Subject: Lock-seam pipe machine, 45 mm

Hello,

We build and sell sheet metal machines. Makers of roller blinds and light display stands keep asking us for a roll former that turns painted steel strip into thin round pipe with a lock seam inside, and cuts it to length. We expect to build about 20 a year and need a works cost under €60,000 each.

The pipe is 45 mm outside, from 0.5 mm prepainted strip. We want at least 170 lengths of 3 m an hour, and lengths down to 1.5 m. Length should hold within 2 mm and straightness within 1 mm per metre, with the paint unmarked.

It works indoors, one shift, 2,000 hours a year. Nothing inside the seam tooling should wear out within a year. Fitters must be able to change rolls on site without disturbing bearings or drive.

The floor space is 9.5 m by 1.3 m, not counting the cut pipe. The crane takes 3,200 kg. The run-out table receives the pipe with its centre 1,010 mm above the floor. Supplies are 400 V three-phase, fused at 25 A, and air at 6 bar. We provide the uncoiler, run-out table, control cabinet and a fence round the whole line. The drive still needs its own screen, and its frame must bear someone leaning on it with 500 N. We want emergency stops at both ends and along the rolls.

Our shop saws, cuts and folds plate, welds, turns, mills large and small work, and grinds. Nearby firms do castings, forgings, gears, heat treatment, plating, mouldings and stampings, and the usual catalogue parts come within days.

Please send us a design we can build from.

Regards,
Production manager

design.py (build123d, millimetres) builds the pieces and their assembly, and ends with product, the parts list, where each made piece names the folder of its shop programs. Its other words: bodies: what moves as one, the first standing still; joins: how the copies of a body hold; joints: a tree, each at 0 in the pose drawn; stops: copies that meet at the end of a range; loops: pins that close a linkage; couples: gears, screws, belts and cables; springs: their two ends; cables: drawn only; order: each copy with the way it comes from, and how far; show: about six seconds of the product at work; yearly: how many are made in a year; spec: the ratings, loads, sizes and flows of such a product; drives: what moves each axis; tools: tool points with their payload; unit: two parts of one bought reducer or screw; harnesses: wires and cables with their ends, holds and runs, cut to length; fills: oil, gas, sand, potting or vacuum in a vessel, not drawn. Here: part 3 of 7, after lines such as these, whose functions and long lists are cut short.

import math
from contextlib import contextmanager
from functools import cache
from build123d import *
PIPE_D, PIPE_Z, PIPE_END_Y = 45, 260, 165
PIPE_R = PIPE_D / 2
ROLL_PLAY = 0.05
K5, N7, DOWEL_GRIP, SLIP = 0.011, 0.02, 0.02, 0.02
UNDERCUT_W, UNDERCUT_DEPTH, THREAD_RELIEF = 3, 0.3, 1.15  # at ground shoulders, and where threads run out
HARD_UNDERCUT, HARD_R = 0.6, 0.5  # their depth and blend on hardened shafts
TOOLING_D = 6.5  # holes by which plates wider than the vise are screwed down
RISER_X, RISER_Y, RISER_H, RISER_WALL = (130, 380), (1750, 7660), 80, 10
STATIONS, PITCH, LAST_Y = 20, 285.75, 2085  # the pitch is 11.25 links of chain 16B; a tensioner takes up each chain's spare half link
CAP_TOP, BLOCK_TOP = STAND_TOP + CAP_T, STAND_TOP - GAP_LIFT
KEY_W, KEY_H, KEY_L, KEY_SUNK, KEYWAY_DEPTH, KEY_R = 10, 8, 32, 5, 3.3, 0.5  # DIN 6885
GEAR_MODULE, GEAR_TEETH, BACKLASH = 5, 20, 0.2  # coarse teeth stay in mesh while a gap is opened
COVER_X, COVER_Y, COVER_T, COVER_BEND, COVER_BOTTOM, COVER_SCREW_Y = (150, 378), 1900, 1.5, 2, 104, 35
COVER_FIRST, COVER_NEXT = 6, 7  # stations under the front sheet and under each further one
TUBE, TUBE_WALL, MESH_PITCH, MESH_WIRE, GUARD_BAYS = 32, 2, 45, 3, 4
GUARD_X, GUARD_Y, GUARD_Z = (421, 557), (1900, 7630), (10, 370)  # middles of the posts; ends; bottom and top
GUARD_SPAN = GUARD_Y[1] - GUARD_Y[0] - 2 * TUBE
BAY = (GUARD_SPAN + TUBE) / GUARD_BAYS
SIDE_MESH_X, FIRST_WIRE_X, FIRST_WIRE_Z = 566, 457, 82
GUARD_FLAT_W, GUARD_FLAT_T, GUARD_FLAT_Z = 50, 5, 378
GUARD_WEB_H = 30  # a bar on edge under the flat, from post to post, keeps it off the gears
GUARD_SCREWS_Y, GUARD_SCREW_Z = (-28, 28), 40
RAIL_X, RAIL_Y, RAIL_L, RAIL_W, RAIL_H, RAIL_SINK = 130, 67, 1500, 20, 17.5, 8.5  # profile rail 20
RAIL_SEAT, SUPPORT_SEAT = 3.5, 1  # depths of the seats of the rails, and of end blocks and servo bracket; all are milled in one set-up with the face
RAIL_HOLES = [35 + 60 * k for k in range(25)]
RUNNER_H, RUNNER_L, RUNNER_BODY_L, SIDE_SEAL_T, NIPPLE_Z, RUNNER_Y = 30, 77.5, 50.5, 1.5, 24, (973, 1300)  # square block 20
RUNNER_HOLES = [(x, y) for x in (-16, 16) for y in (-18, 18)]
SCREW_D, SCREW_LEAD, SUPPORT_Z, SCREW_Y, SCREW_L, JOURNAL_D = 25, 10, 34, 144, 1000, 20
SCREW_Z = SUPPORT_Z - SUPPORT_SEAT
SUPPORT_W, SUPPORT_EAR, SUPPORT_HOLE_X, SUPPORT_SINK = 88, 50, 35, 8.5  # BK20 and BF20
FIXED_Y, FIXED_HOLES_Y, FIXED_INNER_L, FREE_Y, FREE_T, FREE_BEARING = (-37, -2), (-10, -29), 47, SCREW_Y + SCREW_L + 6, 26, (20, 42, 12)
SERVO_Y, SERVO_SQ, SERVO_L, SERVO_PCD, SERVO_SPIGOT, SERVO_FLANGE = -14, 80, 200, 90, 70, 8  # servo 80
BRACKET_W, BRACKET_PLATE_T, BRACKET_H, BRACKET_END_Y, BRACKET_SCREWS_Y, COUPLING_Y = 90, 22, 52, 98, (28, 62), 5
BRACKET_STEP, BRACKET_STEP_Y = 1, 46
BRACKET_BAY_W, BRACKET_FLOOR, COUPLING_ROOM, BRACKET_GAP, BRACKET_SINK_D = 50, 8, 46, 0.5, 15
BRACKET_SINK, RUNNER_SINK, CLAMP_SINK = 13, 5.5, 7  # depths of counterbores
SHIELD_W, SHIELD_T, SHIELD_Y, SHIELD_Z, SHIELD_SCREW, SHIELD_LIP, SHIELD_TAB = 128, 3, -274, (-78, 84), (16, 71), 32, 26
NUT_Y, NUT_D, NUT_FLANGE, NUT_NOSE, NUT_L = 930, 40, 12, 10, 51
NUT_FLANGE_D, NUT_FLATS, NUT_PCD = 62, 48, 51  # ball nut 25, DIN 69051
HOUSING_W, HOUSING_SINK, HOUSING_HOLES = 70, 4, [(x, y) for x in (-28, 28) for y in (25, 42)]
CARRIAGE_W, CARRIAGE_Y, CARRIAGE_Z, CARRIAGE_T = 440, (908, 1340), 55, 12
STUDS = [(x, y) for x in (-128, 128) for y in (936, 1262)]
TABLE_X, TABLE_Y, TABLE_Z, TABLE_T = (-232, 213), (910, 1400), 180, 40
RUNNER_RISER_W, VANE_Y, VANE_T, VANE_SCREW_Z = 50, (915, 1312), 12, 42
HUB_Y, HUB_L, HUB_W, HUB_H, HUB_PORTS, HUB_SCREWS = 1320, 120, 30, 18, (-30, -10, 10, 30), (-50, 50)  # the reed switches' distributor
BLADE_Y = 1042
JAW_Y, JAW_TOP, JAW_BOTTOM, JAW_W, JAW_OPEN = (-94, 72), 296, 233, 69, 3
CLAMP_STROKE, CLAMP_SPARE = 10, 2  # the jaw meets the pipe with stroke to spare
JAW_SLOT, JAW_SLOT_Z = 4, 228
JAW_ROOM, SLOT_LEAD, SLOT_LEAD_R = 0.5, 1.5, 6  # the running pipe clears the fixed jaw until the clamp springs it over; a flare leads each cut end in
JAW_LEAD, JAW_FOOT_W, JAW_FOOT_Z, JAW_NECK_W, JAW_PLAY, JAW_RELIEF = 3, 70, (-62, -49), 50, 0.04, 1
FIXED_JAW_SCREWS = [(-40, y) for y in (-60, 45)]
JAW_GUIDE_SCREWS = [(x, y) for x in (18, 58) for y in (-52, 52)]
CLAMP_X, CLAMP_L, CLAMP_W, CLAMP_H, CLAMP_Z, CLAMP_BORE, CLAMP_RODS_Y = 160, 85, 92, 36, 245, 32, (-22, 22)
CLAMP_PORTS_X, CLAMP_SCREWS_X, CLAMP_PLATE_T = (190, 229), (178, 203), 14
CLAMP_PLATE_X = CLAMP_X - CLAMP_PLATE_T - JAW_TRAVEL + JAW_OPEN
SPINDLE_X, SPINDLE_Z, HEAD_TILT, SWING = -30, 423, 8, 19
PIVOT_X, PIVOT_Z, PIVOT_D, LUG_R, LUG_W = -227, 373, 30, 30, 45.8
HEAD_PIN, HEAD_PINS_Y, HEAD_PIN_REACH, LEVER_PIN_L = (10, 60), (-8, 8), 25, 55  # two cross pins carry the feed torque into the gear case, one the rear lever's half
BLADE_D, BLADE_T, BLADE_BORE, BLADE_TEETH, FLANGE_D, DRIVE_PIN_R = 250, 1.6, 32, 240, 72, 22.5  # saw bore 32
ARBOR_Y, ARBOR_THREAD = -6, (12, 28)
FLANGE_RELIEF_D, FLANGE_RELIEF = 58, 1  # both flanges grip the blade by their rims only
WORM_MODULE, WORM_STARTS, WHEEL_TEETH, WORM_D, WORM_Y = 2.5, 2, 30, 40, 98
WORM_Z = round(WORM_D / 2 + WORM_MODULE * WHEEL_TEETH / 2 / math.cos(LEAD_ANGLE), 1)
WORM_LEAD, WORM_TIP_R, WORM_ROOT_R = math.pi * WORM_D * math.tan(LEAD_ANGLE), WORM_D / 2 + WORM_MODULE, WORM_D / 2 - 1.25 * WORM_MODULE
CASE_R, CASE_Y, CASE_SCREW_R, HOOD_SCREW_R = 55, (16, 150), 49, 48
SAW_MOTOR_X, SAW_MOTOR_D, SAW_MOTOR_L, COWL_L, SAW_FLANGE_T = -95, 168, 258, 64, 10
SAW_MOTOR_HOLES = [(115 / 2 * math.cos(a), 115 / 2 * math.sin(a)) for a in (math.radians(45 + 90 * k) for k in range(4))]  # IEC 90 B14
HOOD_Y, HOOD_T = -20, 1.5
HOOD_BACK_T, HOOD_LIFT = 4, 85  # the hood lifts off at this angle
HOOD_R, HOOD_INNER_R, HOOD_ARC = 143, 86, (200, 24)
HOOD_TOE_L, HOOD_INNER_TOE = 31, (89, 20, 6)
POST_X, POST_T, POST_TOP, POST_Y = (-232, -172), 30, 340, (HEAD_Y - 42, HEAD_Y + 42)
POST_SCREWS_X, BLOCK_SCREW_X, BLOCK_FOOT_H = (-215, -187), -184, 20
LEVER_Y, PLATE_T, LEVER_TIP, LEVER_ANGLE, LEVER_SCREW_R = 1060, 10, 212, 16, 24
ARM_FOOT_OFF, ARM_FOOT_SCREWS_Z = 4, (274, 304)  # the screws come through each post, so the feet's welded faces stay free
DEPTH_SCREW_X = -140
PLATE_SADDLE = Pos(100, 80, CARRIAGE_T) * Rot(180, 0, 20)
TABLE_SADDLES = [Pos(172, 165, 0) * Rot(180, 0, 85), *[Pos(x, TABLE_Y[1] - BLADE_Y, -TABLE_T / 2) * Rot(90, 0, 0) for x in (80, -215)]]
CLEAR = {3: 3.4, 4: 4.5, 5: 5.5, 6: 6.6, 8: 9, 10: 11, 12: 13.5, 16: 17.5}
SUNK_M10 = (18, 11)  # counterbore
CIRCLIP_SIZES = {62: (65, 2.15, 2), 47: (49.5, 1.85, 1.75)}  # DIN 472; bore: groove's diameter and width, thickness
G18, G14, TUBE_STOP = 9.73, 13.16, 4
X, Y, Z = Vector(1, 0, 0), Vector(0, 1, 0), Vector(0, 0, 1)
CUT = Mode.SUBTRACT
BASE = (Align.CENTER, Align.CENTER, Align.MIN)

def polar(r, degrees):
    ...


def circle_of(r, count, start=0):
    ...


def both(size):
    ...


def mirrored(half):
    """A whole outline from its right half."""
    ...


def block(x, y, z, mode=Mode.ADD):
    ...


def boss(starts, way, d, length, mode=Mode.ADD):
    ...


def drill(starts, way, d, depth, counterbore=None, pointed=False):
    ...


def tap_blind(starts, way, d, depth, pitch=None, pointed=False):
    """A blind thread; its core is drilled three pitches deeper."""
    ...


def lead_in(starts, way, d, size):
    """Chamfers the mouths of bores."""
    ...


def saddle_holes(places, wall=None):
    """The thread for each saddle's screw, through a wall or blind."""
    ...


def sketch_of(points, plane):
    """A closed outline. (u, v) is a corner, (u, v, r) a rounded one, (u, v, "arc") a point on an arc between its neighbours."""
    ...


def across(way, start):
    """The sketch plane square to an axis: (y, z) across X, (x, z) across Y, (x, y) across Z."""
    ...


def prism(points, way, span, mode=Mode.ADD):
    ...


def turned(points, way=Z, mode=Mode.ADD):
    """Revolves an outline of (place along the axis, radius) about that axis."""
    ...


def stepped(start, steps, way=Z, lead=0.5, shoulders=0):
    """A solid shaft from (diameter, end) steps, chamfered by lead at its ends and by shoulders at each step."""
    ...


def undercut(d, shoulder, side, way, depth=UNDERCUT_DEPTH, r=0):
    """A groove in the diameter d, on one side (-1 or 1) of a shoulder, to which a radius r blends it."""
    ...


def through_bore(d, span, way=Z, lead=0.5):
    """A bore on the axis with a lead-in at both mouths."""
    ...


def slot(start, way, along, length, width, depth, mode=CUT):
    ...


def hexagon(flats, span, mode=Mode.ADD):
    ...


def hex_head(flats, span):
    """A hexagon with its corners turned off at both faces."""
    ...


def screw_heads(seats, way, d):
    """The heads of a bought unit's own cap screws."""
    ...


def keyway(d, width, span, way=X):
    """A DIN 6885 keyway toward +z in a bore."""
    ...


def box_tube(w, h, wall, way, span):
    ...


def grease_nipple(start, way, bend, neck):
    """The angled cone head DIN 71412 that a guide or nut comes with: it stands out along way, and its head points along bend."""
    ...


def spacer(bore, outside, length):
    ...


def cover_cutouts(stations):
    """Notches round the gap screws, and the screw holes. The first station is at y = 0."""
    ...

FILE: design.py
def make_front_mill_cover():
    front, end, bottom = COVER_Y - LAST_Y, (COVER_FIRST - 0.5) * PITCH - 0.5, COVER_BOTTOM - CAP_TOP
    with BuildPart() as cover:
        prism([(front, bottom), (front, COVER_T, COVER_BEND + COVER_T), (end, COVER_T), (end, 0), (front + COVER_T, 0, COVER_BEND), (front + COVER_T, bottom)], X, COVER_X)
        cover_cutouts(COVER_FIRST)
    return cover.part


def make_mill_cover():
    with BuildPart() as cover:
        block(COVER_X, (0.5 - PITCH / 2, (COVER_NEXT - 0.5) * PITCH - 0.5), (0, COVER_T))
        cover_cutouts(COVER_NEXT)
    return cover.part


def make_guard_rail():
    with BuildPart() as rail:
        box_tube(TUBE, TUBE, TUBE_WALL, Y, (0, GUARD_SPAN))
    return rail.part


def make_guard_end_post():
    with BuildPart() as post:
        box_tube(TUBE, TUBE, TUBE_WALL, Z, (0, GUARD_Z[1] - GUARD_Z[0] - TUBE_WALL))
    return post.part


def make_guard_post_cap():
    with BuildPart() as cap:
        prism(mirrored([(TUBE / 2, -TUBE / 2, 3), (TUBE / 2, TUBE / 2, 3)]), Z, (0, TUBE_WALL))
    return cap.part


def make_guard_middle_post():
    with BuildPart() as post:
        box_tube(TUBE, TUBE, TUBE_WALL, Z, (0, GUARD_Z[1] - GUARD_Z[0] - 2 * TUBE))
    return post.part


def make_guard_inner_post():
    with BuildPart() as post:
        box_tube(TUBE, TUBE, TUBE_WALL, Z, (0, GUARD_FLAT_Z - GUARD_Z[0]))
    return post.part


def make_guard_tie():
    with BuildPart() as tie:
        box_tube(TUBE, TUBE, TUBE_WALL, X, both(GUARD_X[1] - GUARD_X[0] - TUBE))
    return tie.part


def make_guard_flat():
    with BuildPart() as flat:
        block((TUBE / 2 - GUARD_FLAT_W, TUBE / 2), (0, GUARD_Y[1] - GUARD_Y[0]), (0, GUARD_FLAT_T))
    return flat.part


def make_guard_web():
    with BuildPart() as web:
        block((-GUARD_FLAT_T, 0), (0, BAY - TUBE), (-GUARD_WEB_H, 0))
    return web.part


def wire_mesh(plane, width, length, first, first_across=MESH_PITCH / 2):
    """A panel of welded mesh, with its first wires so far from two edges."""
    with BuildPart() as mesh:
        with BuildSketch(plane):
            with Locations(*[(u, length / 2) for u in range(round(first), round(width) - 10, MESH_PITCH)]):
                Rectangle(MESH_WIRE, length)
            with Locations(*[(width / 2, v) for v in range(round(first_across), round(length) - 10, MESH_PITCH)]):
                Rectangle(width, MESH_WIRE)
        extrude(amount=MESH_WIRE / 2, both=True)
    return mesh.part


OPENING_X, OPENING_Z = GUARD_X[0] + TUBE / 2, GUARD_Z[0] + TUBE
OPENING_W, OPENING_H = GUARD_X[1] - GUARD_X[0] - TUBE, GUARD_Z[1] - GUARD_Z[0] - 2 * TUBE


def make_side_mesh():
    return wire_mesh(Plane.ZY, OPENING_H, BAY - TUBE, FIRST_WIRE_Z - OPENING_Z)


def make_top_mesh():  # it laps onto the rail and the end ties
    return wire_mesh(Plane.XY, OPENING_W + 8, GUARD_SPAN + TUBE, FIRST_WIRE_X - OPENING_X)


def make_end_mesh():
    return wire_mesh(Plane.XZ, OPENING_W, OPENING_H, FIRST_WIRE_X - OPENING_X)


def make_guard_pad():
    thick = GUARD_X[0] - TUBE / 2 - RISER_X[1]
    with BuildPart() as pad:
        block((0, thick), both(80), both(50))
        drill([(0, y, 0) for y in GUARD_SCREWS_Y], X, CLEAR[10], thick)
    return pad.part


# ---------------------------------------------------------------- carriage axis


def rail_section(play=0.0):
    w, n, h = RAIL_W / 2 + play, 7.3 + play, RAIL_H
    return mirrored([(w, 0), (w, 0.45 * h), (n, 0.58 * h), (n, 0.68 * h), (w, 0.8 * h), (w, 0.95 * h + play), (w - 0.05 * h, h + play)])


def make_rail():
    with BuildPart() as rail:
        prism(rail_section(), Y, (0, RAIL_L))
        drill([(0, y, RAIL_H) for y in RAIL_HOLES], -Z, 6, RAIL_H, (9.5, RAIL_SINK))
    return rail.part


def make_runner_block():
    with BuildPart() as runner:
        block(both(44), both(RUNNER_BODY_L), (4.6 + SIDE_SEAL_T, RUNNER_H))
        prism(rail_section(0.08), Y, both(RUNNER_BODY_L), CUT)
        drill([(x, y, RUNNER_H) for x, y in RUNNER_HOLES], -Z, 5, 6)
        grease_nipple((0, RUNNER_L / 2, NIPPLE_Z), Y, Y.rotate(Axis.X, 45).rotate(Axis.Y, -45), (RUNNER_L - RUNNER_BODY_L) / 2)
    return runner.part


def make_runner_end_cap():  # both caps of a block, and the side seals between them
    with BuildPart() as cap:
        block(both(43), both(RUNNER_L), (4.6, RUNNER_H - 1))
        block(both(44), both(RUNNER_BODY_L), (4.6 + SIDE_SEAL_T, RUNNER_H), CUT)
        prism(rail_section(0.15), Y, both(RUNNER_L), CUT)
        drill([(0, -RUNNER_L, NIPPLE_Z)], Y, 6, 2 * RUNNER_L)
    return cap.part


def make_runner_riser():
    height = CARRIAGE_Z - RUNNER_H + RAIL_SEAT
    with BuildPart() as riser:
        Box(RUNNER_RISER_W, 70, height, align=BASE)
        tap_blind([(-RUNNER_RISER_W / 2, 0, VANE_SCREW_Z + height - CARRIAGE_Z)], X, 5, 12)
        drill([(x, y, 0) for x, y in RUNNER_HOLES], Z, CLEAR[5], height)
    return riser.part


def make_ball_screw():
    r, j, groove = SCREW_D / 2, JOURNAL_D / 2, SCREW_L + FREE_BEARING[2]
    track = [p for y in range(SCREW_LEAD, SCREW_L, SCREW_LEAD) for p in ((y - 2.5, r), (y, r - 2), (y + 2.5, r))]
    with BuildPart() as screw:
        turned([(-89, 0), (-89, 8.5), (-59, 8.5), (-59, j), (0, j), (0, r), *track, (SCREW_L, r), (SCREW_L, j + K5 / 2), (SCREW_L + 16, j + K5 / 2), (SCREW_L + 16, 0)], Y)
        turned([(groove, j - 0.5), (groove, r), (groove + 1.3, r), (groove + 1.3, j - 0.5)], Y, CUT)  # DIN 471
    return screw.part


NUT_SCREWS = circle_of(NUT_PCD / 2, 4, 45)
NUT_HOLES = NUT_SCREWS + circle_of(NUT_PCD / 2, 2)


def make_ball_nut():
    out = X.rotate(Axis.Y, 157.5)
    with BuildPart() as nut:
        boss([(0, 0, 0)], -Y, NUT_FLANGE_D, NUT_FLANGE)
        block(both(NUT_FLANGE_D), (-NUT_FLANGE, 0), both(NUT_FLATS), Mode.INTERSECT)
        stepped(-NUT_FLANGE - NUT_NOSE, [(NUT_D - 0.03, NUT_L)], Y)
        drill([(0, NUT_L, 0)], -Y, SCREW_D + 0.1, NUT_L + NUT_FLANGE + NUT_NOSE)
        drill([(x, -NUT_FLANGE, z) for x, z in NUT_HOLES], Y, CLEAR[6], NUT_FLANGE)
        grease_nipple(out * (NUT_FLANGE_D / 2 - 0.5) - Y * NUT_FLANGE / 2, out, -Y, 1)  # it points out from under the carriage
    return nut.part


def make_nut_housing():
    top = CARRIAGE_Z + HOUSING_SINK - SCREW_Z
    with BuildPart() as housing:
        block(both(HOUSING_W), (0, NUT_L), (-top, top))
        drill([(0, 0, 0)], Y, NUT_D, NUT_L)
        lead_in([(0, 0, 0)], Y, NUT_D, 1)
        tap_blind([(x, 0, z) for x, z in NUT_HOLES], Y, 6, 15)  # nut housing 25
        tap_blind([(x, y, top) for x, y in HOUSING_HOLES], -Z, 6, 16)
    return housing.part


def support_block(span, holes_y, bore):
    side, ear, top, edge = SUPPORT_W / 2, SUPPORT_EAR - SUPPORT_Z, 60 - SUPPORT_Z, 1.5
    prism(mirrored([(side, -SUPPORT_Z), (side, ear - edge), (side - edge, ear), (26, ear), (26, top - edge), (26 - edge, top)]), Y, span)
    drill([(s * SUPPORT_HOLE_X, y, ear) for s in (-1, 1) for y in holes_y], -Z, CLEAR[8], SUPPORT_EAR, (14, SUPPORT_SINK))
    drill([(0, 20, 0)], -Y, bore, 80)


def make_fixed_support():  # BK20
    with BuildPart() as support:
        block(both(50), (-45, FIXED_Y[0]), both(50))
        support_block(FIXED_Y, FIXED_HOLES_Y, 31.1)
    return support.part


def make_free_support():  # BF20
    with BuildPart() as support:
        support_block(both(FREE_T), (0,), FREE_BEARING[1])
    return support.part

def make_servo_bracket():
    plate_end, top = SERVO_Y + BRACKET_PLATE_T, SHIELD_Z[1] - SHIELD_T - 3
    with BuildPart() as bracket:
        prism([(SERVO_Y, -12), (-BRACKET_GAP, -12), (-BRACKET_GAP, 0), (BRACKET_END_Y, 0), (BRACKET_END_Y, BRACKET_H), (plate_end, BRACKET_H), (plate_end, top), (SERVO_Y, top)], X, both(BRACKET_W))
        for x in both(BRACKET_W):
            block((x - BRACKET_STEP, x + BRACKET_STEP), (SERVO_Y, BRACKET_STEP_Y), (-12, top), CUT)
        prism(mirrored([(BRACKET_BAY_W / 2, BRACKET_END_Y), (BRACKET_BAY_W / 2, plate_end, 10)]), Z, (BRACKET_FLOOR, BRACKET_H), CUT)
        drill([(0, SERVO_Y, SUPPORT_Z)], Y, COUPLING_ROOM, BRACKET_PLATE_T + 10, (SERVO_SPIGOT, 4))  # servo 80 input
        lead_in([(0, SERVO_Y, SUPPORT_Z)], Y, SERVO_SPIGOT, 0.5)
        tap_blind([(x, SERVO_Y, SUPPORT_Z + z) for x, z in circle_of(SERVO_PCD / 2, 4, 45)], Y, 6, 10)
        drill([(s * SUPPORT_HOLE_X, y, BRACKET_H) for s in (-1, 1) for y in BRACKET_SCREWS_Y], -Z, CLEAR[8], BRACKET_H, (BRACKET_SINK_D, BRACKET_SINK))
        tap_blind([(s * SHIELD_SCREW[0], plate_end, SHIELD_SCREW[1]) for s in (-1, 1)], -Y, 5, 12)
    return bracket.part


SERVO_PLUGS_Y, PLUG_DROP, PLUG_REACH = (-114, -168), 70, 40
SERVO_SEAMS_Y = (-126, -146)  # of the end bell and the encoder's cover
SERVO_PLATE_PITCH, SERVO_COVER_R = 34, 34.5  # of the screws that hold its socket plates and that cover


def make_servo_case():
    half, corners, (bell, cover) = SERVO_SQ / 2, circle_of(SERVO_PCD / 2, 4, 45), SERVO_SEAMS_Y
    with BuildPart() as case:
        for size, corner, span in ((half, 3, (-SERVO_FLANGE, 0)), (half - 1, 5, (bell, 0)), (half, 5, (cover, bell)), (half - 3, 19, (-SERVO_L, cover))):
            prism(mirrored([(size - corner, -size), (size, corner - size), (size, size - corner), (size - corner, size)]), Y, span)
        chamfer(case.edges().group_by(Axis.Y)[0], 4)
        drill([(x, -SERVO_FLANGE, z) for x, z in circle_of(SERVO_PCD / 2 + 4, 4, 45)], -Y, 22, -cover - SERVO_FLANGE)
        for start, end, size, places in ((-SERVO_FLANGE - 2, bell + 4, half - 1, (10, 15, 20)), (cover - 8, 10 - SERVO_L, half - 3, (9, 14))):  # ribs
            with BuildSketch(across(Y, start)):
                with PolarLocations(size, 4):
                    with Locations(*[(0, side * v) for side in (-1, 1) for v in places]):
                        Rectangle(3, 2.5)
            extrude(amount=start - end, mode=CUT)
        for y in SERVO_PLUGS_Y:
            block(both(42), (y - 21, y + 21), (-half - 2, 10 - half))
            screw_heads([(x, y + v, -half - 2) for x in both(SERVO_PLATE_PITCH) for v in both(SERVO_PLATE_PITCH)], -Z, 3)
        drill([(x, cover, z) for x, z in circle_of(SERVO_COVER_R + 2, 4, 45)], -Y, 11, SERVO_L + cover)
        screw_heads([(x, cover, z) for x, z in circle_of(SERVO_COVER_R, 4, 45)], -Y, 3)
        boss([(0, 0, 0)], Y, SERVO_SPIGOT, 3)
        boss([(0, y, 3 - half) for y in SERVO_PLUGS_Y], -Z, 24, 13)
        drill([(x, 0, z) for x, z in corners], -Y, CLEAR[6], SERVO_FLANGE)
        drill([(0, 3, 0)], -Y, 19.1, 130)
    return case.part


def make_servo_shaft():
    with BuildPart() as shaft:
        stepped(-120, [(19, 35)], Y)
    return shaft.part


def make_servo_plug():  # angled, its cable leaves toward +y
    with BuildPart() as plug:
        turned([(0, 0), (0, 19), (-24, 19), (-24, 15), (-PLUG_DROP - 15, 15, 8), (-PLUG_DROP - 15, 0)])
        boss([(0, 0, -PLUG_DROP)], Y, 24, PLUG_REACH)
        boss([(0, PLUG_REACH, -PLUG_DROP)], -Y, 29, 16)
        drill([(0, 0, 0)], -Z, 24, 8)
    return plug.part


COUPLING_SCREWS = [(14, y, 6) for y in (8, 58)]


def make_coupling():
    with BuildPart() as coupling:
        stepped(0, [(40, 25), (36, 41), (40, 66)], Y)
        drill([(0, 0, 0)], Y, 17, 66, (19, 30))
        for x, y, z in COUPLING_SCREWS:
            block((0, 20), (y - 8, y + 8), both(1), CUT)
            drill([(x, y, z)], Z, 9, 14)
            drill([(x, y, z)], -Z, 5, 26, (CLEAR[5], z))
    return coupling.part


def make_servo_shield():
    (low, high), t, front, back = SHIELD_Z, SHIELD_T, SHIELD_Y, SERVO_Y + BRACKET_PLATE_T
    lip, tab = front + SHIELD_LIP, high - SHIELD_TAB
    with BuildPart() as shield:
        prism([(lip, low), (front, low, 2 * t), (front, high, 2 * t), (back + t, high, 2 * t), (back + t, tab),
               (back, tab), (back, high - t, t), (front + t, high - t, t), (front + t, low + t, t), (lip, low + t)], X, both(SHIELD_W))
        drill([(s * SHIELD_SCREW[0], back, SHIELD_SCREW[1]) for s in (-1, 1)], Y, CLEAR[5], t)
    return shield.part


RUNNERS = [(x, y) for x in (-RAIL_X, RAIL_X) for y in RUNNER_Y]
RUNNER_SCREWS = [(x + u, y + v) for x, y in RUNNERS for u, v in RUNNER_HOLES]


def plate_recess(width, start):
    """A recess under the carriage plate, open to the back."""
    front, back = CARRIAGE_Y
    return mirrored([(width / 2, back - front + 20), (width / 2, start - front, 6)])


# The first locates the nut housing, the second passes over the free support: (outline, depth)
PLATE_RECESSES = [(plate_recess(HOUSING_W + 0.1, NUT_Y - NUT_FLANGE - 7), HOUSING_SINK), (plate_recess(56, NUT_Y + NUT_L), 6)]


def make_carriage_plate():
    front, back = CARRIAGE_Y
    with BuildPart() as plate:
        block(both(CARRIAGE_W), (0, back - front), (0, CARRIAGE_T))
        for outline, depth in PLATE_RECESSES:
            prism(outline, Z, (0, depth), CUT)
        drill([(x, y - front, CARRIAGE_T) for x, y in RUNNER_SCREWS], -Z, CLEAR[5], CARRIAGE_T, (10, RUNNER_SINK))
        drill([(x, NUT_Y + y - front, CARRIAGE_T) for x, y in HOUSING_HOLES], -Z, CLEAR[6], CARRIAGE_T)
        drill([(x, y - front, 0) for x, y in STUDS], Z, 16, CARRIAGE_T)
        saddle_holes([PLATE_SADDLE], CARRIAGE_T)
    return plate.part


POST_SCREWS = [(x, y - BLADE_Y) for y in POST_Y for x in POST_SCREWS_X]
TABLE_SCREWS = POST_SCREWS + FIXED_JAW_SCREWS + JAW_GUIDE_SCREWS


def make_table():  # its origin lies under the pipe, in the blade's plane
    with BuildPart() as table:
        block(TABLE_X, [y - BLADE_Y for y in TABLE_Y], (-TABLE_T, 0))
        drill([(x, y - BLADE_Y, 0) for x, y in STUDS], -Z, CLEAR[16], TABLE_T)
        drill([(x, y, -TABLE_T) for x, y in TABLE_SCREWS], Z, CLEAR[10], TABLE_T, SUNK_M10)
        tap_blind([(x, 0, 0) for x in CLAMP_SCREWS_X], -Z, 6, 18)
        tap_blind([(TABLE_X[0], HUB_Y + y - BLADE_Y, -TABLE_T / 2) for y in HUB_SCREWS], X, 4, 10)
        drill([(DEPTH_SCREW_X, WORM_Y, 0)], -Z, 12, TABLE_T)
        saddle_holes(TABLE_SADDLES)
    return table.part


# ---------------------------------------------------------------- clamp; the jaws' origin is on the pipe's axis, in the blade's plane


def jaw_bore(room):
    r = PIPE_R + room
    turned([(JAW_Y[0], 0), (JAW_Y[0], r), (JAW_Y[1] - JAW_LEAD, r), (JAW_Y[1], r + JAW_LEAD), (JAW_Y[1], 0)], Y, CUT)
    with Locations(across(Y, -JAW_SLOT / 2)):
        Torus(r + SLOT_LEAD - SLOT_LEAD_R, SLOT_LEAD_R, mode=CUT)
    block(both(3 * JAW_W), both(JAW_SLOT), (JAW_SLOT_Z - PIPE_Z, JAW_TOP - PIPE_Z), CUT)


def make_fixed_jaw():
    with BuildPart() as jaw:
        block((-JAW_W - 3, -2.5), JAW_Y, (TABLE_Z - PIPE_Z, JAW_TOP - PIPE_Z))
        jaw_bore(JAW_ROOM)
        tap_blind([(x, y, TABLE_Z - PIPE_Z) for x, y in FIXED_JAW_SCREWS], Z, 10, 24)
    return jaw.part


def jaw_tee(play=0.0, relief=0):
    """The moving jaw's foot"""
    foot, neck = JAW_FOOT_W / 2 - relief, JAW_NECK_W / 2 - play
    return mirrored([(foot, JAW_FOOT_Z[0] + play), (foot, JAW_FOOT_Z[1] - play), (neck, JAW_FOOT_Z[1] - play), (neck, JAW_BOTTOM - PIPE_Z)])


PUSH_L, PUSH_T, PUSH_STEP, PUSH_SINK_D, PUSH_SCREWS_Y = CLAMP_PLATE_X - JAW_W, 20, 45, 14, (-12, 12)
LINK_Z, LINK_SCREWS_Y = CLAMP_H / 2 - 6, (-10, 10)  # where the push bar lies on the cylinder's plate


def make_moving_jaw():
    x = (2.5, JAW_W - JAW_OPEN)
    with BuildPart() as jaw:
        block(x, JAW_Y, (JAW_BOTTOM - PIPE_Z, JAW_TOP - PIPE_Z))
        prism(jaw_tee(JAW_PLAY, JAW_RELIEF), X, x)
        jaw_bore(ROLL_PLAY)
        tap_blind([(x[1], y, CLAMP_Z - PIPE_Z) for y in PUSH_SCREWS_Y], -X, 8, 20)
    return jaw.part


def make_jaw_guide():
    x = (0, JAW_W + CLAMP_STROKE)
    with BuildPart() as guide:
        block(x, both(134), (TABLE_Z - PIPE_Z, JAW_BOTTOM - PIPE_Z))
        prism(jaw_tee(), X, x, CUT)
        tap_blind([(u, v, TABLE_Z - PIPE_Z) for u, v in JAW_GUIDE_SCREWS], Z, 10, 24)
    return guide.part


def make_push_bar():
    half, end, top = PUSH_T / 2, PUSH_L + CLAMP_PLATE_T - 1, LINK_Z + 7
    with BuildPart() as bar:
        prism([(0, -half), (PUSH_L, -half), (PUSH_L, LINK_Z), (end, LINK_Z), (end, top), (PUSH_STEP, top), (PUSH_STEP, half), (0, half)], Y, both(44))
        drill([(PUSH_L, y, 0) for y in PUSH_SCREWS_Y], -X, CLEAR[8], PUSH_L, (PUSH_SINK_D, PUSH_L - 25))
        drill([(PUSH_L + CLAMP_PLATE_T / 2, y, top) for y in LINK_SCREWS_Y], -Z, CLEAR[5], top)
    return bar.part


REED_FOOT, JAW_REEDS_Z = mirrored([(1.5, 0), (2.5, -2.5)]), (-6, 6)  # dovetail of the reed switches


def make_clamp_cylinder_body():
    with BuildPart() as body:
        prism(mirrored([(CLAMP_W / 2, -CLAMP_H / 2, 2), (CLAMP_W / 2, CLAMP_H / 2, 2)]), X, (0, CLAMP_L))
        drill([(CLAMP_L - 10, y, 0) for y in CLAMP_RODS_Y], -X, 16.1, CLAMP_L, (CLAMP_BORE, 47))
        drill([(CLAMP_L, y, z) for y in CLAMP_RODS_Y for z in (-8, 8)], -X, 10, 4)
        drill([(x - CLAMP_X, 0, CLAMP_H / 2) for x in CLAMP_SCREWS_X], -Z, CLEAR[6], CLAMP_H, (11, CLAMP_SINK))
        drill([(x - CLAMP_X, -CLAMP_W / 2, 0) for x in CLAMP_PORTS_X], Y, 5, CLAMP_W / 2 + CLAMP_RODS_Y[1], (G18, 6.5))
        for y in (-14, 14):  # sensor grooves
            block((0, CLAMP_L), (y - 2, y + 2), (CLAMP_H / 2 - 3, CLAMP_H / 2), CUT)
        for z in JAW_REEDS_Z:
            prism([(CLAMP_W / 2 + v, z + u) for u, v in REED_FOOT], X, (0, CLAMP_L), CUT)
    return body.part


def make_clamp_cylinder_rods():
    with BuildPart() as rods:
        block((0, CLAMP_PLATE_T), both(CLAMP_W - 2), (2 - CLAMP_H / 2, LINK_Z))
        boss([(CLAMP_PLATE_T, y, 0) for y in CLAMP_RODS_Y], X, 16, 50)
        boss([(CLAMP_PLATE_T + 50, y, 0) for y in CLAMP_RODS_Y], X, CLAMP_BORE - 0.1, 16)
        drill([(CLAMP_PLATE_T / 2, y, LINK_Z) for y in LINK_SCREWS_Y], -Z, 5, 12)
    return rods.part


def make_cylinder_seat():
    height = CLAMP_Z - CLAMP_H / 2 - TABLE_Z
    with BuildPart() as seat:
        block((8, 73), both(80), (0, height))
        drill([(x - CLAMP_X, 0, 0) for x in CLAMP_SCREWS_X], Z, CLEAR[6], height)
    return seat.part


# ---------------------------------------------------------------- saw head, in its own frame

PIVOT_IN_HEAD = Vector(PIVOT_X - SPINDLE_X, 0, PIVOT_Z - SPINDLE_Z).rotate(Axis.Y, -HEAD_TILT)
CASE_SCREWS, HOOD_SCREWS = circle_of(CASE_SCREW_R, 4, 45), circle_of(HOOD_SCREW_R, 2, HOOD_LIFT - 90)
HOOD_WAY = X.rotate(Axis.Y, -HOOD_LIFT)
NOSE_BEARING, TAIL_BEARING = (30, 62, 16), (25, 52, 15)  # 6206, 6205
WORM_BEARING, WORM_TIP_BEARING, SEALING_CAP_D = (35, 62, 14), (20, 47, 14), 50  # 6007, 6204
NOSE_BEARING_Y, TAIL_BEARING_Y, WHEEL_HUB_W = 26, 128, 46
WORM_BEARING_X, WORM_TIP_X, WORM_END_X, WORM_HALF = -78, 33, 60, 1.5 * WORM_LEAD
WORM_COLLAR_D, WORM_SHOULDER_D, WORM_NECK_X, KEY_RUN_OUT_X = 42, 26, -35, (-47, -41)
WORM_END_PLAY = 0.3  # each of the worm's bearings takes its thrust one way, from a shoulder to a circlip
SEAL_D, WHEEL_SEAT_D, WHEEL_W, SAW_KEY, SAW_SHAFT = 40, NOSE_BEARING[0] - SLIP, 28, (8, 7, 40), (24, 50)
SAW_KEY_Y, SAW_KEY_SUNK = WORM_Y - 1, 4
CIRCLIPS = [(Y * (NOSE_BEARING_Y + NOSE_BEARING[2]), Y, NOSE_BEARING[1]), (Y * NOSE_BEARING_Y, -Y, NOSE_BEARING[1]), (Vector(WORM_BEARING_X, WORM_Y, WORM_Z), -X, WORM_BEARING[1]),
            (Vector(WORM_TIP_X + WORM_TIP_BEARING[2] + WORM_END_PLAY, WORM_Y, WORM_Z), X, WORM_TIP_BEARING[1])]  # (face that bears, way, bore)
CASE_STOCK, CASE_BORE, COVER_ROOM, SAW_FLANGE_D, SAW_SPIGOT, SAW_SPIGOT_DEPTH = 3, 86, 45, 140, 95, 3.5
SPOT_FACE_D, SPOT_FACE_T, SPOT_FACES = 63, 6, circle_of(79, 4, 45)  # a disc cutter faces the flange's back under the bolts
# Filler, drain and sight glass: (middle of the face, outward)
OIL_PORTS = [(Vector(-20, WORM_Y, WORM_Z + 46), Z), (Vector(0, WORM_Y, -63), -Z), (Vector(63, WORM_Y, -8), X)]
OIL_THREAD, OIL_PORT_L, O_RING_Y, O_RING_GROOVE = 16, 24, CASE_Y[1] - 6, (81.2, 4)


def gear_case_casting():
    """The outside as cast, with stock on the faces to be cut. It is parted square to the spindle, through the worm's axis."""
    pivot, (front, back), flange = Vector(PIVOT_IN_HEAD.X, PIVOT_IN_HEAD.Z), CASE_Y, SAW_FLANGE_D / 2
    sole = pivot + Vector(polar(LUG_R, HEAD_TILT + SWING - 90))  # the arm's sole lies level on the depth screw
    sole_end, nape = sole + Vector(polar(175, HEAD_TILT + SWING)), pivot + Vector(polar(LUG_R, 105))
    face, rear = SAW_MOTOR_X - CASE_STOCK, SAW_MOTOR_X + SAW_FLANGE_T
    with BuildPart() as worm_housing:
        turned([(face - 3, 0), (face - 3, flange), (rear + 1.5, flange, 2), (rear + 4.5, 40, 4), (WORM_END_X, 40, 16), (WORM_END_X + 3, 0)], X)
        prism([(face - 2, 0), (face + 0.5, flange + 1), (face - 4, flange + 1), (face - 4, -flange - 1), (face + 0.5, -flange - 1)], Y, both(2 * flange + 2), CUT)  # draft
    with BuildPart() as pad:
        turned([(-OIL_PORT_L, 0), (-OIL_PORT_L, 13), (1.5, 13), (4, 0)])
    with BuildPart() as casting:
        turned([(front, 0), (front, CASE_R), (WORM_Y, CASE_R + 2.5, 100), (back + CASE_STOCK, CASE_R), (back + CASE_STOCK, 0)], Y)
        add(worm_housing.part.moved(Pos(0, WORM_Y, WORM_Z) * Rot(90, 0, 0)))
        fillet(casting.edges(Select.NEW), 4)
        arm = sketch_of([(sole.X, sole.Y), (sole_end.X, sole_end.Y), (-40, 35), (rear - 3, 35), (rear - 3, -15.5), (nape.X, nape.Y), (pivot.X - LUG_R, pivot.Y, "arc")], across(Y, WORM_Y))
        extrude(arm, amount=16, both=True, taper=2)
        fillet(casting.edges(Select.NEW), 3)
        for way in (-Y, Y):
            with Locations(Plane((pivot.X, WORM_Y, pivot.Y), z_dir=way)):
                Cone(LUG_R - 6, LUG_R - 8, LUG_W / 2 + CASE_STOCK, align=BASE)
            fillet(casting.edges(Select.NEW), 4)
        with Locations(*[Plane(middle, z_dir=out) for middle, out in OIL_PORTS]):
            add(pad.part)
        fillet(casting.edges(Select.NEW), 3)
    return casting.part


def gear_case_core():
    """The rooms of wheel and worm, with a print at each of the three mouths."""
    (front, back), nose, mouth = CASE_Y, NOSE_BEARING[1] / 2 - CASE_STOCK, CASE_BORE / 2 - CASE_STOCK
    with BuildPart() as worm_room:
        turned([(SAW_MOTOR_X - 40, 0), (SAW_MOTOR_X - 37, 28), (29, 28, 5), (31, 0)], X)
    with BuildPart() as core:
        turned([(front - 30, 0), (front - 30, nose + 2), (front, nose + 4), (front + 4, nose), (48, nose), (54, 44, 5), (WORM_Y, 45.2), (118, 44.5, 5), (125, mouth), (back + 30, mouth - 2), (back + 30, 0)], Y)
        add(worm_room.part.moved(Pos(0, WORM_Y, WORM_Z) * Rot(90, 0, 0)))
    return core.part


# (mouth, inward, diameter, depth): housing seat 6206; cover; IEC 90 B14 input, housing seats 6007 and 6204; sealing cap; pivot
CASE_BORES = [((0, CASE_Y[0], 0), Y, NOSE_BEARING[1], 40),
              ((0, CASE_Y[1], 0), -Y, CASE_BORE, CASE_Y[1] - TAIL_BEARING_Y + 10),
              ((SAW_MOTOR_X, WORM_Y, WORM_Z), X, SAW_SPIGOT, SAW_SPIGOT_DEPTH),
              ((SAW_MOTOR_X, WORM_Y, WORM_Z), X, WORM_BEARING[1], WORM_BEARING_X + WORM_BEARING[2] - SAW_MOTOR_X),
              ((WORM_END_X + 3, WORM_Y, WORM_Z), -X, WORM_TIP_BEARING[1], 36),
              ((WORM_END_X + 3, WORM_Y, WORM_Z), -X, SEALING_CAP_D, 10),
              (PIVOT_IN_HEAD + Y * (WORM_Y - LUG_W / 2), Y, PIVOT_D, LUG_W)]
# (mouth, inward, diameter, length) of the 30 degree lead-ins for the cover's O-ring, the worm's seal and the sealing cap
SEAL_LEADS = [(Y * CASE_Y[1], -Y, CASE_BORE, 2), (Vector(SAW_MOTOR_X + SAW_SPIGOT_DEPTH, WORM_Y, WORM_Z), X, WORM_BEARING[1], 2), (Vector(WORM_END_X + 1, WORM_Y, WORM_Z), -X, SEALING_CAP_D, 1.5)]
# (middle, outward, width) of the faces that are milled
CASE_FACES = [(Y * CASE_Y[1], Y, 2 * CASE_R + 4), (Vector(SAW_MOTOR_X, WORM_Y, WORM_Z), -X, SAW_FLANGE_D + 2),
              *[(PIVOT_IN_HEAD + Y * WORM_Y + out * LUG_W / 2, out, 2 * LUG_R) for out in (-Y, Y)], *[(middle, out, 40) for middle, out in OIL_PORTS]]


def make_gear_case():
    slope = math.tan(math.radians(30))
    with BuildPart() as case:
        add(gear_case_casting())
        add(gear_case_core(), mode=CUT)
        for middle, out, width in CASE_FACES:
            drill([middle], out, width, 3 * CASE_STOCK)
        for mouth, way, d, depth in CASE_BORES:
            drill([mouth], way, d, depth)
        for mouth, way, d, length in SEAL_LEADS:
            with Locations(Plane(mouth - way, z_dir=way)):
                Cone(d / 2 + (length + 1) * slope, d / 2 - slope, length + 2, align=BASE, mode=CUT)
        for start, way, bore in CIRCLIPS:
            drill([start], way, *CIRCLIP_SIZES[bore][:2])
        drill([(SAW_MOTOR_X + SAW_FLANGE_T, WORM_Y + y, WORM_Z + z) for y, z in SPOT_FACES], X, SPOT_FACE_D, SPOT_FACE_T)
        drill([(SAW_MOTOR_X, WORM_Y + y, WORM_Z + z) for y, z in SAW_MOTOR_HOLES], X, CLEAR[8], SAW_FLANGE_T)
        drill([(x, WORM_Y - LUG_W / 2, z) for x, z in ((-68, 8), (-68, -38), (-148, -57))], Y, TOOLING_D, LUG_W)
        drill([PIVOT_IN_HEAD + (-LUG_R, WORM_Y + y, 0) for y in HEAD_PINS_Y], X, HEAD_PIN[0] - DOWEL_GRIP, LUG_R + HEAD_PIN_REACH + 2)
        tap_blind([(x, CASE_Y[1], z) for x, z in CASE_SCREWS], -Y, 6, 15)
        tap_blind([(x, CASE_Y[0], z) for x, z in HOOD_SCREWS], Y, 6, 12)
        for middle, out in OIL_PORTS:
            drill([middle], -out, OIL_THREAD, OIL_PORT_L)
    return case.part


def make_case_cover():  # the tail bearing floats in it
    back, seat_end, seat, spigot = CASE_Y[1], TAIL_BEARING_Y + TAIL_BEARING[2] + 1, TAIL_BEARING[1] / 2, CASE_BORE / 2 - 0.04
    floor, (near, far) = O_RING_GROOVE[0] / 2, (O_RING_Y + y for y in both(O_RING_GROOVE[1]))
    with BuildPart() as cover:
        turned([(TAIL_BEARING_Y, 0), (TAIL_BEARING_Y, spigot - 1), (TAIL_BEARING_Y + 2, spigot), (near, spigot), (near, floor), (far, floor), (far, spigot), (back, spigot),
                (back, CASE_R, 0.5), (back + 8, CASE_R, 1), (back + 8, 32, 2), (back + 14, 30, 2), (back + 14, 0)], Y)
        drill([(0, TAIL_BEARING_Y, 0)], Y, COVER_ROOM, back + 9 - TAIL_BEARING_Y, (2 * seat, seat_end - TAIL_BEARING_Y))  # housing seat 6205
        lead_in([(0, TAIL_BEARING_Y, 0)], Y, 2 * seat, 1)
        drill([(x, back, z) for x, z in CASE_SCREWS], Y, CLEAR[6], 8)
    return cover.part


def make_spindle():
    face, nose_end, wheel_end, tail_end = BLADE_T / 2, NOSE_BEARING_Y + NOSE_BEARING[2], WORM_Y + WHEEL_HUB_W / 2 - 0.5, TAIL_BEARING_Y + TAIL_BEARING[2] - 2
    arbor, nose, tail = (BLADE_BORE - SLIP) / 2, NOSE_BEARING[0] + K5, TAIL_BEARING[0] + K5
    with BuildPart() as spindle:
        stepped(ARBOR_Y, [(2 * arbor, face), (FLANGE_D, 11), (SEAL_D, NOSE_BEARING_Y), (nose, nose_end), (WHEEL_SEAT_D, wheel_end), (tail, tail_end),
                     (TAIL_BEARING[0], CASE_Y[1] + 7)], Y, 1.2)  # saw arbor 32
        turned([(NOSE_BEARING_Y - 2, SEAL_D / 2), (NOSE_BEARING_Y, SEAL_D / 2), (NOSE_BEARING_Y, SEAL_D / 2 - 1)], Y, CUT)  # leads the seal's lip on
        undercut(SEAL_D, 11, 1, Y, r=1)
        undercut(nose, nose_end, 1, Y)
        for d, y in ((nose, NOSE_BEARING_Y), (tail, wheel_end)):
            undercut(d, y, 1, Y, HARD_UNDERCUT, HARD_R)
        undercut(TAIL_BEARING[0], tail_end, 1, Y, THREAD_RELIEF, HARD_R)
        turned([(0, arbor), (face + FLANGE_RELIEF, arbor, KEY_R), (face + FLANGE_RELIEF, FLANGE_RELIEF_D / 2, KEY_R), (0, FLANGE_RELIEF_D / 2)], Y, CUT)
        tap_blind([(0, ARBOR_Y, 0)], Y, *ARBOR_THREAD, pointed=True)
        drill([(x, face, 0) for x in (-DRIVE_PIN_R, DRIVE_PIN_R)], Y, 8 - DOWEL_GRIP, 7.5, pointed=True)
        slot((0, SAW_KEY_Y, NOSE_BEARING[0] / 2), -Z, Y, SAW_KEY[2], SAW_KEY[0], SAW_KEY_SUNK)
        fillet(spindle.edges(Select.LAST).group_by(Axis.Z)[0], KEY_R)
    return spindle.part


def make_blade_flange():
    with BuildPart() as flange:
        stepped(-13, [(FLANGE_D, -BLADE_T / 2)], Y, 1)
        drill([(0, 0, 0)], -Y, CLEAR[12], 13, (BLADE_BORE, 7))
        drill([(0, -BLADE_T / 2, 0)], -Y, FLANGE_RELIEF_D, FLANGE_RELIEF)
        drill([(x, 0, 0) for x in (-DRIVE_PIN_R, DRIVE_PIN_R)], -Y, 8.5, 9)
    return flange.part


def make_blade():
    step = 360 / BLADE_TEETH
    with BuildPart() as blade:
        prism([p for k in range(BLADE_TEETH) for p in (polar(BLADE_D / 2 - 1.4, k * step + 0.2), polar(BLADE_D / 2, k * step))], Y, both(BLADE_T))
        drill([(0, -1, 0)], Y, BLADE_BORE, 2)
        drill([(x, -1, 0) for x in (-DRIVE_PIN_R, DRIVE_PIN_R)], Y, 8.5, 2)
    return blade.part


def worm_ends():
    """The journals on both sides of the thread; the motor's shaft goes into the longer one."""
    start, seat_end, tip = SAW_MOTOR_X + 4, WORM_BEARING_X + WORM_BEARING[2], WORM_TIP_X + WORM_TIP_BEARING[2]
    neck, stub = (WORM_BEARING[0] + K5) / 2, (WORM_TIP_BEARING[0] + K5) / 2
    collar, waist, floor = WORM_COLLAR_D / 2, math.floor(WORM_ROOT_R), SAW_SHAFT[0] / 2 + KEYWAY_DEPTH + 0.7
    (near, far), heel = KEY_RUN_OUT_X, WORM_ROOT_R - 0.1
    turned([(start, 0), (start, neck - 1), (start + 2, neck), (seat_end, neck), (seat_end, collar, 0.5), (WORM_NECK_X, collar, 0.5), (WORM_NECK_X, waist, 1.5),
            (-WORM_HALF, waist, 0.6), (-WORM_HALF, heel), (1 - WORM_HALF, 0)], X)
    turned([(WORM_HALF - 1, 0), (WORM_HALF, heel), (WORM_HALF, WORM_SHOULDER_D / 2, 2), (WORM_TIP_X, WORM_SHOULDER_D / 2, 0.5),
            (WORM_TIP_X, stub), (tip - 1, stub), (tip, stub - 0.5), (tip, 0)], X)
    undercut(2 * neck, seat_end, -1, X, HARD_UNDERCUT, HARD_R)
    undercut(2 * stub, WORM_TIP_X, 1, X, HARD_UNDERCUT, HARD_R)
    drill([(SAW_MOTOR_X, 0, 0)], X, SAW_SHAFT[0], far - SAW_MOTOR_X)
    turned([(near, 0), (near, floor, 1), (far, floor, 1), (far, 0)], X, CUT)  # the keyway runs out here
    lead_in([(start, 0, 0)], X, SAW_SHAFT[0], 0.5)


def worm_tooth(r):
    """The tooth's thickness at a radius; its flanks are straight, at 20 degrees, in a plane through the axis."""
    return WORM_LEAD / WORM_STARTS / 2 - BACKLASH + (WORM_D - 2 * r) * math.tan(math.radians(20))


def make_worm():
    lead, tip, root, half = WORM_LEAD, WORM_TIP_R, WORM_ROOT_R, WORM_HALF

    def flank(r, centre, side):  # a point of the cross section
        return polar(r, centre + side * 180 * worm_tooth(r) / lead)

    radii = [root + (tip - root) * k / 4 for k in range(5)]
    with BuildPart() as worm:
        with BuildSketch(Plane.YZ.offset(-half), mode=Mode.PRIVATE) as section:
            with BuildLine():
                for centre in (0, 180):
                    for side in (-1, 1):
                        Spline([flank(r, centre, side) for r in radii])
                    ThreePointArc(flank(tip, centre, -1), polar(tip, centre), flank(tip, centre, 1))
                    ThreePointArc(flank(root, centre, 1), polar(root, centre + 90), flank(root, centre + 180, -1))
            make_face()
        half_turn = Solid.extrude_linear_with_rotation(section.sketch.face(), (-half, 0, 0), X * lead / 2, 180)
        with Locations(*[(k * lead / 2, 0, 0) for k in range(6)]):
            add(half_turn)
        worm_ends()
        keyway(SAW_SHAFT[0], SAW_KEY[0], (SAW_MOTOR_X, KEY_RUN_OUT_X[0] + 2))
    return worm.part


WHEEL_R = WORM_LEAD * WHEEL_TEETH / WORM_STARTS / math.tau
WHEEL_TIP_R, THROAT_R, GAP_FLOOR_R = 41.5, WORM_D / 2 - WORM_MODULE, WORM_D / 2 + 1.25 * WORM_MODULE  # the last two about the worm's axis


def worm_wheel_blank():
    """The hub, and a rim whose throat wraps the worm."""
    end, side, brim = WHEEL_HUB_W / 2, WHEEL_W / 2, math.sqrt(THROAT_R**2 - (WORM_Z - WHEEL_TIP_R) ** 2)
    half = [(end, 0), (end, 24.5), (end - 0.5, 25), (side, 25), (side, WHEEL_TIP_R - 1), (side - 1, WHEEL_TIP_R), (brim, WHEEL_TIP_R)]
    with BuildPart() as blank:
        turned([*half, (0, WORM_Z - THROAT_R, "arc"), *mirrored(half)[len(half) :]], Y)
        through_bore(NOSE_BEARING[0], both(WHEEL_HUB_W), Y)
    return blank.part


def wheel_gap_section(y):
    """The room that one turn of the worm's thread sweeps in the wheel's plane y as the two roll together, with its backlash."""

    def flank(radius, side):
        reach, swept = math.acos(min(1, floor / radius)), []
        for k in range(-200, 201):
            x, z = radius * math.sin(reach * k / 200), WORM_Z - radius * math.cos(reach * k / 200)
            thread = WORM_LEAD * math.atan2(y, z) / math.tau + side * (worm_tooth(math.hypot(y, z)) + BACKLASH) / 2
            swept.append(side * (reach * k / 200 + (thread - x) / WHEEL_R))
        return Vector(0, y, radius).rotate(Axis.Y, math.degrees(side * max(swept)))

    floor = WORM_Z - math.sqrt(GAP_FLOOR_R**2 - y**2)
    left, right = ([flank(floor + rise, side) for rise in (0, 0.3, 0.8, 1.6, 2.8, 4.2, 5.8, 7.5)] for side in (-1, 1))
    flanks = [Edge.make_spline(points, parameters=range(len(points))) for points in (left, right[::-1])]
    return Wire([flanks[0], Edge.make_line(left[-1], right[-1]), flanks[1], Edge.make_line(right[0], left[0])])


def wheel_gaps():
    gap = Solid.make_loft([wheel_gap_section((WHEEL_W + 1) * k / 8) for k in range(-4, 5)])
    return [Rot(0, 360 * (k + 0.5) / WHEEL_TEETH, 0) * gap for k in range(WHEEL_TEETH)]


def make_worm_wheel():  # its flanks are the worm's envelope, so the two touch along lines
    with BuildPart() as wheel:
        add(worm_wheel_blank())
        add(wheel_gaps(), mode=CUT)
        keyway(NOSE_BEARING[0], SAW_KEY[0], both(WHEEL_HUB_W), Y)
    return wheel.part


def make_nose_spacer():
    return spacer(NOSE_BEARING[0], 38, WORM_Y - WHEEL_HUB_W / 2 - NOSE_BEARING_Y - NOSE_BEARING[2])


def make_tail_spacer():
    return spacer(TAIL_BEARING[0], 33, TAIL_BEARING_Y - WORM_Y - WHEEL_HUB_W / 2)


TERMINAL_X, TERMINAL_TOP, GLAND_Z = (-174, -79), 153, 115
ROTOR_X, ROTOR_D = (-160, -60), 80


def make_saw_motor_case():  # its flange face lies on x = 0
    r, fins = SAW_MOTOR_D / 2, (COWL_L - SAW_MOTOR_L + 1, -46)
    with BuildPart() as case:
        turned([(fins[0] - 15, 0), (fins[0] - 15, r - 1), (fins[0] - 3, r - 1), (fins[0] - 3, r - 12), (fins[1], r - 12), (fins[1], r - 5), (-30, r - 5), (-20, 62), (-14, 62),
                (-14, 70), (0, 70), (0, 47.5), (3, 47.5), (3, 0)], X)
        with BuildSketch(Plane.YZ.offset(fins[0])):
            with PolarLocations(r - 8, 32):
                Rectangle(12, 4)
        extrude(amount=fins[1] - fins[0])
        prism([(0, 0), polar(r - 1, 42), (0, r - 1, "arc"), polar(r - 1, 138)], X, fins)  # a smooth saddle under the terminal box
        block(TERMINAL_X, both(80), (55, 86))
        drill([(0, y, z) for y, z in SAW_MOTOR_HOLES], -X, 8, 14)
        drill([(3, 0, 0)], -X, 24.1, 190)
        drill([(ROTOR_X[0] - 0.05, 0, 0)], X, ROTOR_D + 0.6, ROTOR_X[1] - ROTOR_X[0] + 0.1)
    return case.part


def make_saw_motor_cowl():
    r, rear = SAW_MOTOR_D / 2, -SAW_MOTOR_L
    with BuildPart() as cowl:
        turned([(rear, 0), (rear, r, 16), (rear + COWL_L, r), (rear + COWL_L, r - 1), (rear + 1, r - 1, 15), (rear + 1, 0)], X)
        with BuildSketch(Plane.YZ.offset(rear)):  # air grille
            with PolarLocations(42, 18):
                Rectangle(36, 6)
        extrude(amount=1, mode=CUT)
    return cowl.part


def make_saw_terminal_box():
    with BuildPart() as box:
        block(TERMINAL_X, both(88), (86, TERMINAL_TOP))
        fillet(box.edges().filter_by(Axis.Z), 4)
        chamfer(box.edges().group_by(Axis.Z)[-1], 1.5)
        block((TERMINAL_X[1], TERMINAL_X[1] + 3), both(50), (GLAND_Z - 24, GLAND_Z + 24))
        boss([(TERMINAL_X[1], 0, GLAND_Z)], X, 32, 10)
        boss([(TERMINAL_X[1], 0, GLAND_Z)], X, 24, 28)  # angled cable gland
    return box.part


def make_saw_motor_shaft():
    with BuildPart() as shaft:
        stepped(-180, [(24, ROTOR_X[0]), (ROTOR_D, ROTOR_X[1]), (24, 50)], X)
        slot((26, 0, 8), Z, X, 40, 8, 7, Mode.ADD)
    return shaft.part


def hood_rim(inset):
    """The hood's edge, from its heel over the top to its toe."""
    r, (heel, knee) = HOOD_R - inset, HOOD_ARC
    return [polar(r, heel), (*polar(r, 120), "arc"), polar(r, knee), tuple(Vector(polar(r, knee)) + Vector(polar(HOOD_TOE_L, knee - 90)))[:2]]


def make_hood_front():
    r = HOOD_INNER_R
    with BuildPart() as front:
        prism([*hood_rim(0), HOOD_INNER_TOE, polar(r, 42), (*polar(r, 120), "arc"), (*polar(r, HOOD_ARC[0] + 8), 10)], Y, (0, HOOD_T))
        drill([(56, 0, 76)], Y, 5, HOOD_T)
    return front.part


def make_hood_back():  # its slots are open: for a change of blade, two bolts are slackened and the hood is lifted off
    with BuildPart() as back:
        prism([*hood_rim(0), polar(CASE_R, HOOD_LIFT - 120), (0, -CASE_R, "arc"), polar(CASE_R, HOOD_LIFT + 120)], Y, (0, HOOD_BACK_T))
        for (x, z), width in (((0, 0), SEAL_D + 4), *((spot, CLEAR[6]) for spot in HOOD_SCREWS)):
            slot(Vector(x, 0, z) - HOOD_WAY * CASE_R / 2, Y, HOOD_WAY, CASE_R + width, width, HOOD_BACK_T)
    return back.part


def make_hood_band():
    with BuildPart() as band:
        prism([*hood_rim(0), *hood_rim(HOOD_T)[::-1]], Y, (0, CASE_Y[0] - HOOD_Y - HOOD_T - HOOD_BACK_T))
    return band.part

def make_oil_plug():
    with BuildPart() as plug:
        stepped(-9, [(OIL_THREAD, 0), (22, 3)])
        hex_head(17, (3, 11))
    return plug.part


def make_drain_plug():  # DIN 908
    with BuildPart() as plug:
        stepped(-12, [(OIL_THREAD, 0), (21, 3)])
        hexagon(8, (-4.5, 3), CUT)
    return plug.part


def make_sight_glass():
    with BuildPart() as glass:
        stepped(-8, [(OIL_THREAD, 0), (22, 2)])
        hex_head(19, (2, 8))
        drill([(0, 0, -8)], Z, 12, 12)
        drill([(0, 0, 8)], -Z, 13, 1.5)
    return glass.part


# ---------------------------------------------------------------- saw pivot and feed

LEVER_SCREWS = [(0, 0), polar(LEVER_SCREW_R, 70), polar(LEVER_SCREW_R, -35)]
LEVER_DOWELS, LEVER_DOWEL_SUNK = circle_of(LEVER_SCREW_R, 2, 17), 6  # they carry the lever's torque
BLOCK_SCREWS_Y, CROSS_PIN_WAY = (-7.5, 7.5), X.rotate(Axis.Y, HEAD_TILT - LEVER_ANGLE)


def make_pivot_post():
    height = POST_TOP - TABLE_Z
    with BuildPart() as post:
        block([x - PIVOT_X for x in POST_X], both(POST_T), (0, height))
        tap_blind([(x - PIVOT_X, 0, 0) for x in POST_SCREWS_X], Z, 10, 24)
        tap_blind([(BLOCK_SCREW_X - PIVOT_X, y, height) for y in BLOCK_SCREWS_Y], -Z, 8, 18)
        drill([(POST_X[1] - PIVOT_X, 0, z - TABLE_Z) for z in ARM_FOOT_SCREWS_Z], -X, CLEAR[10], POST_X[1] - POST_X[0], SUNK_M10)
    return post.part
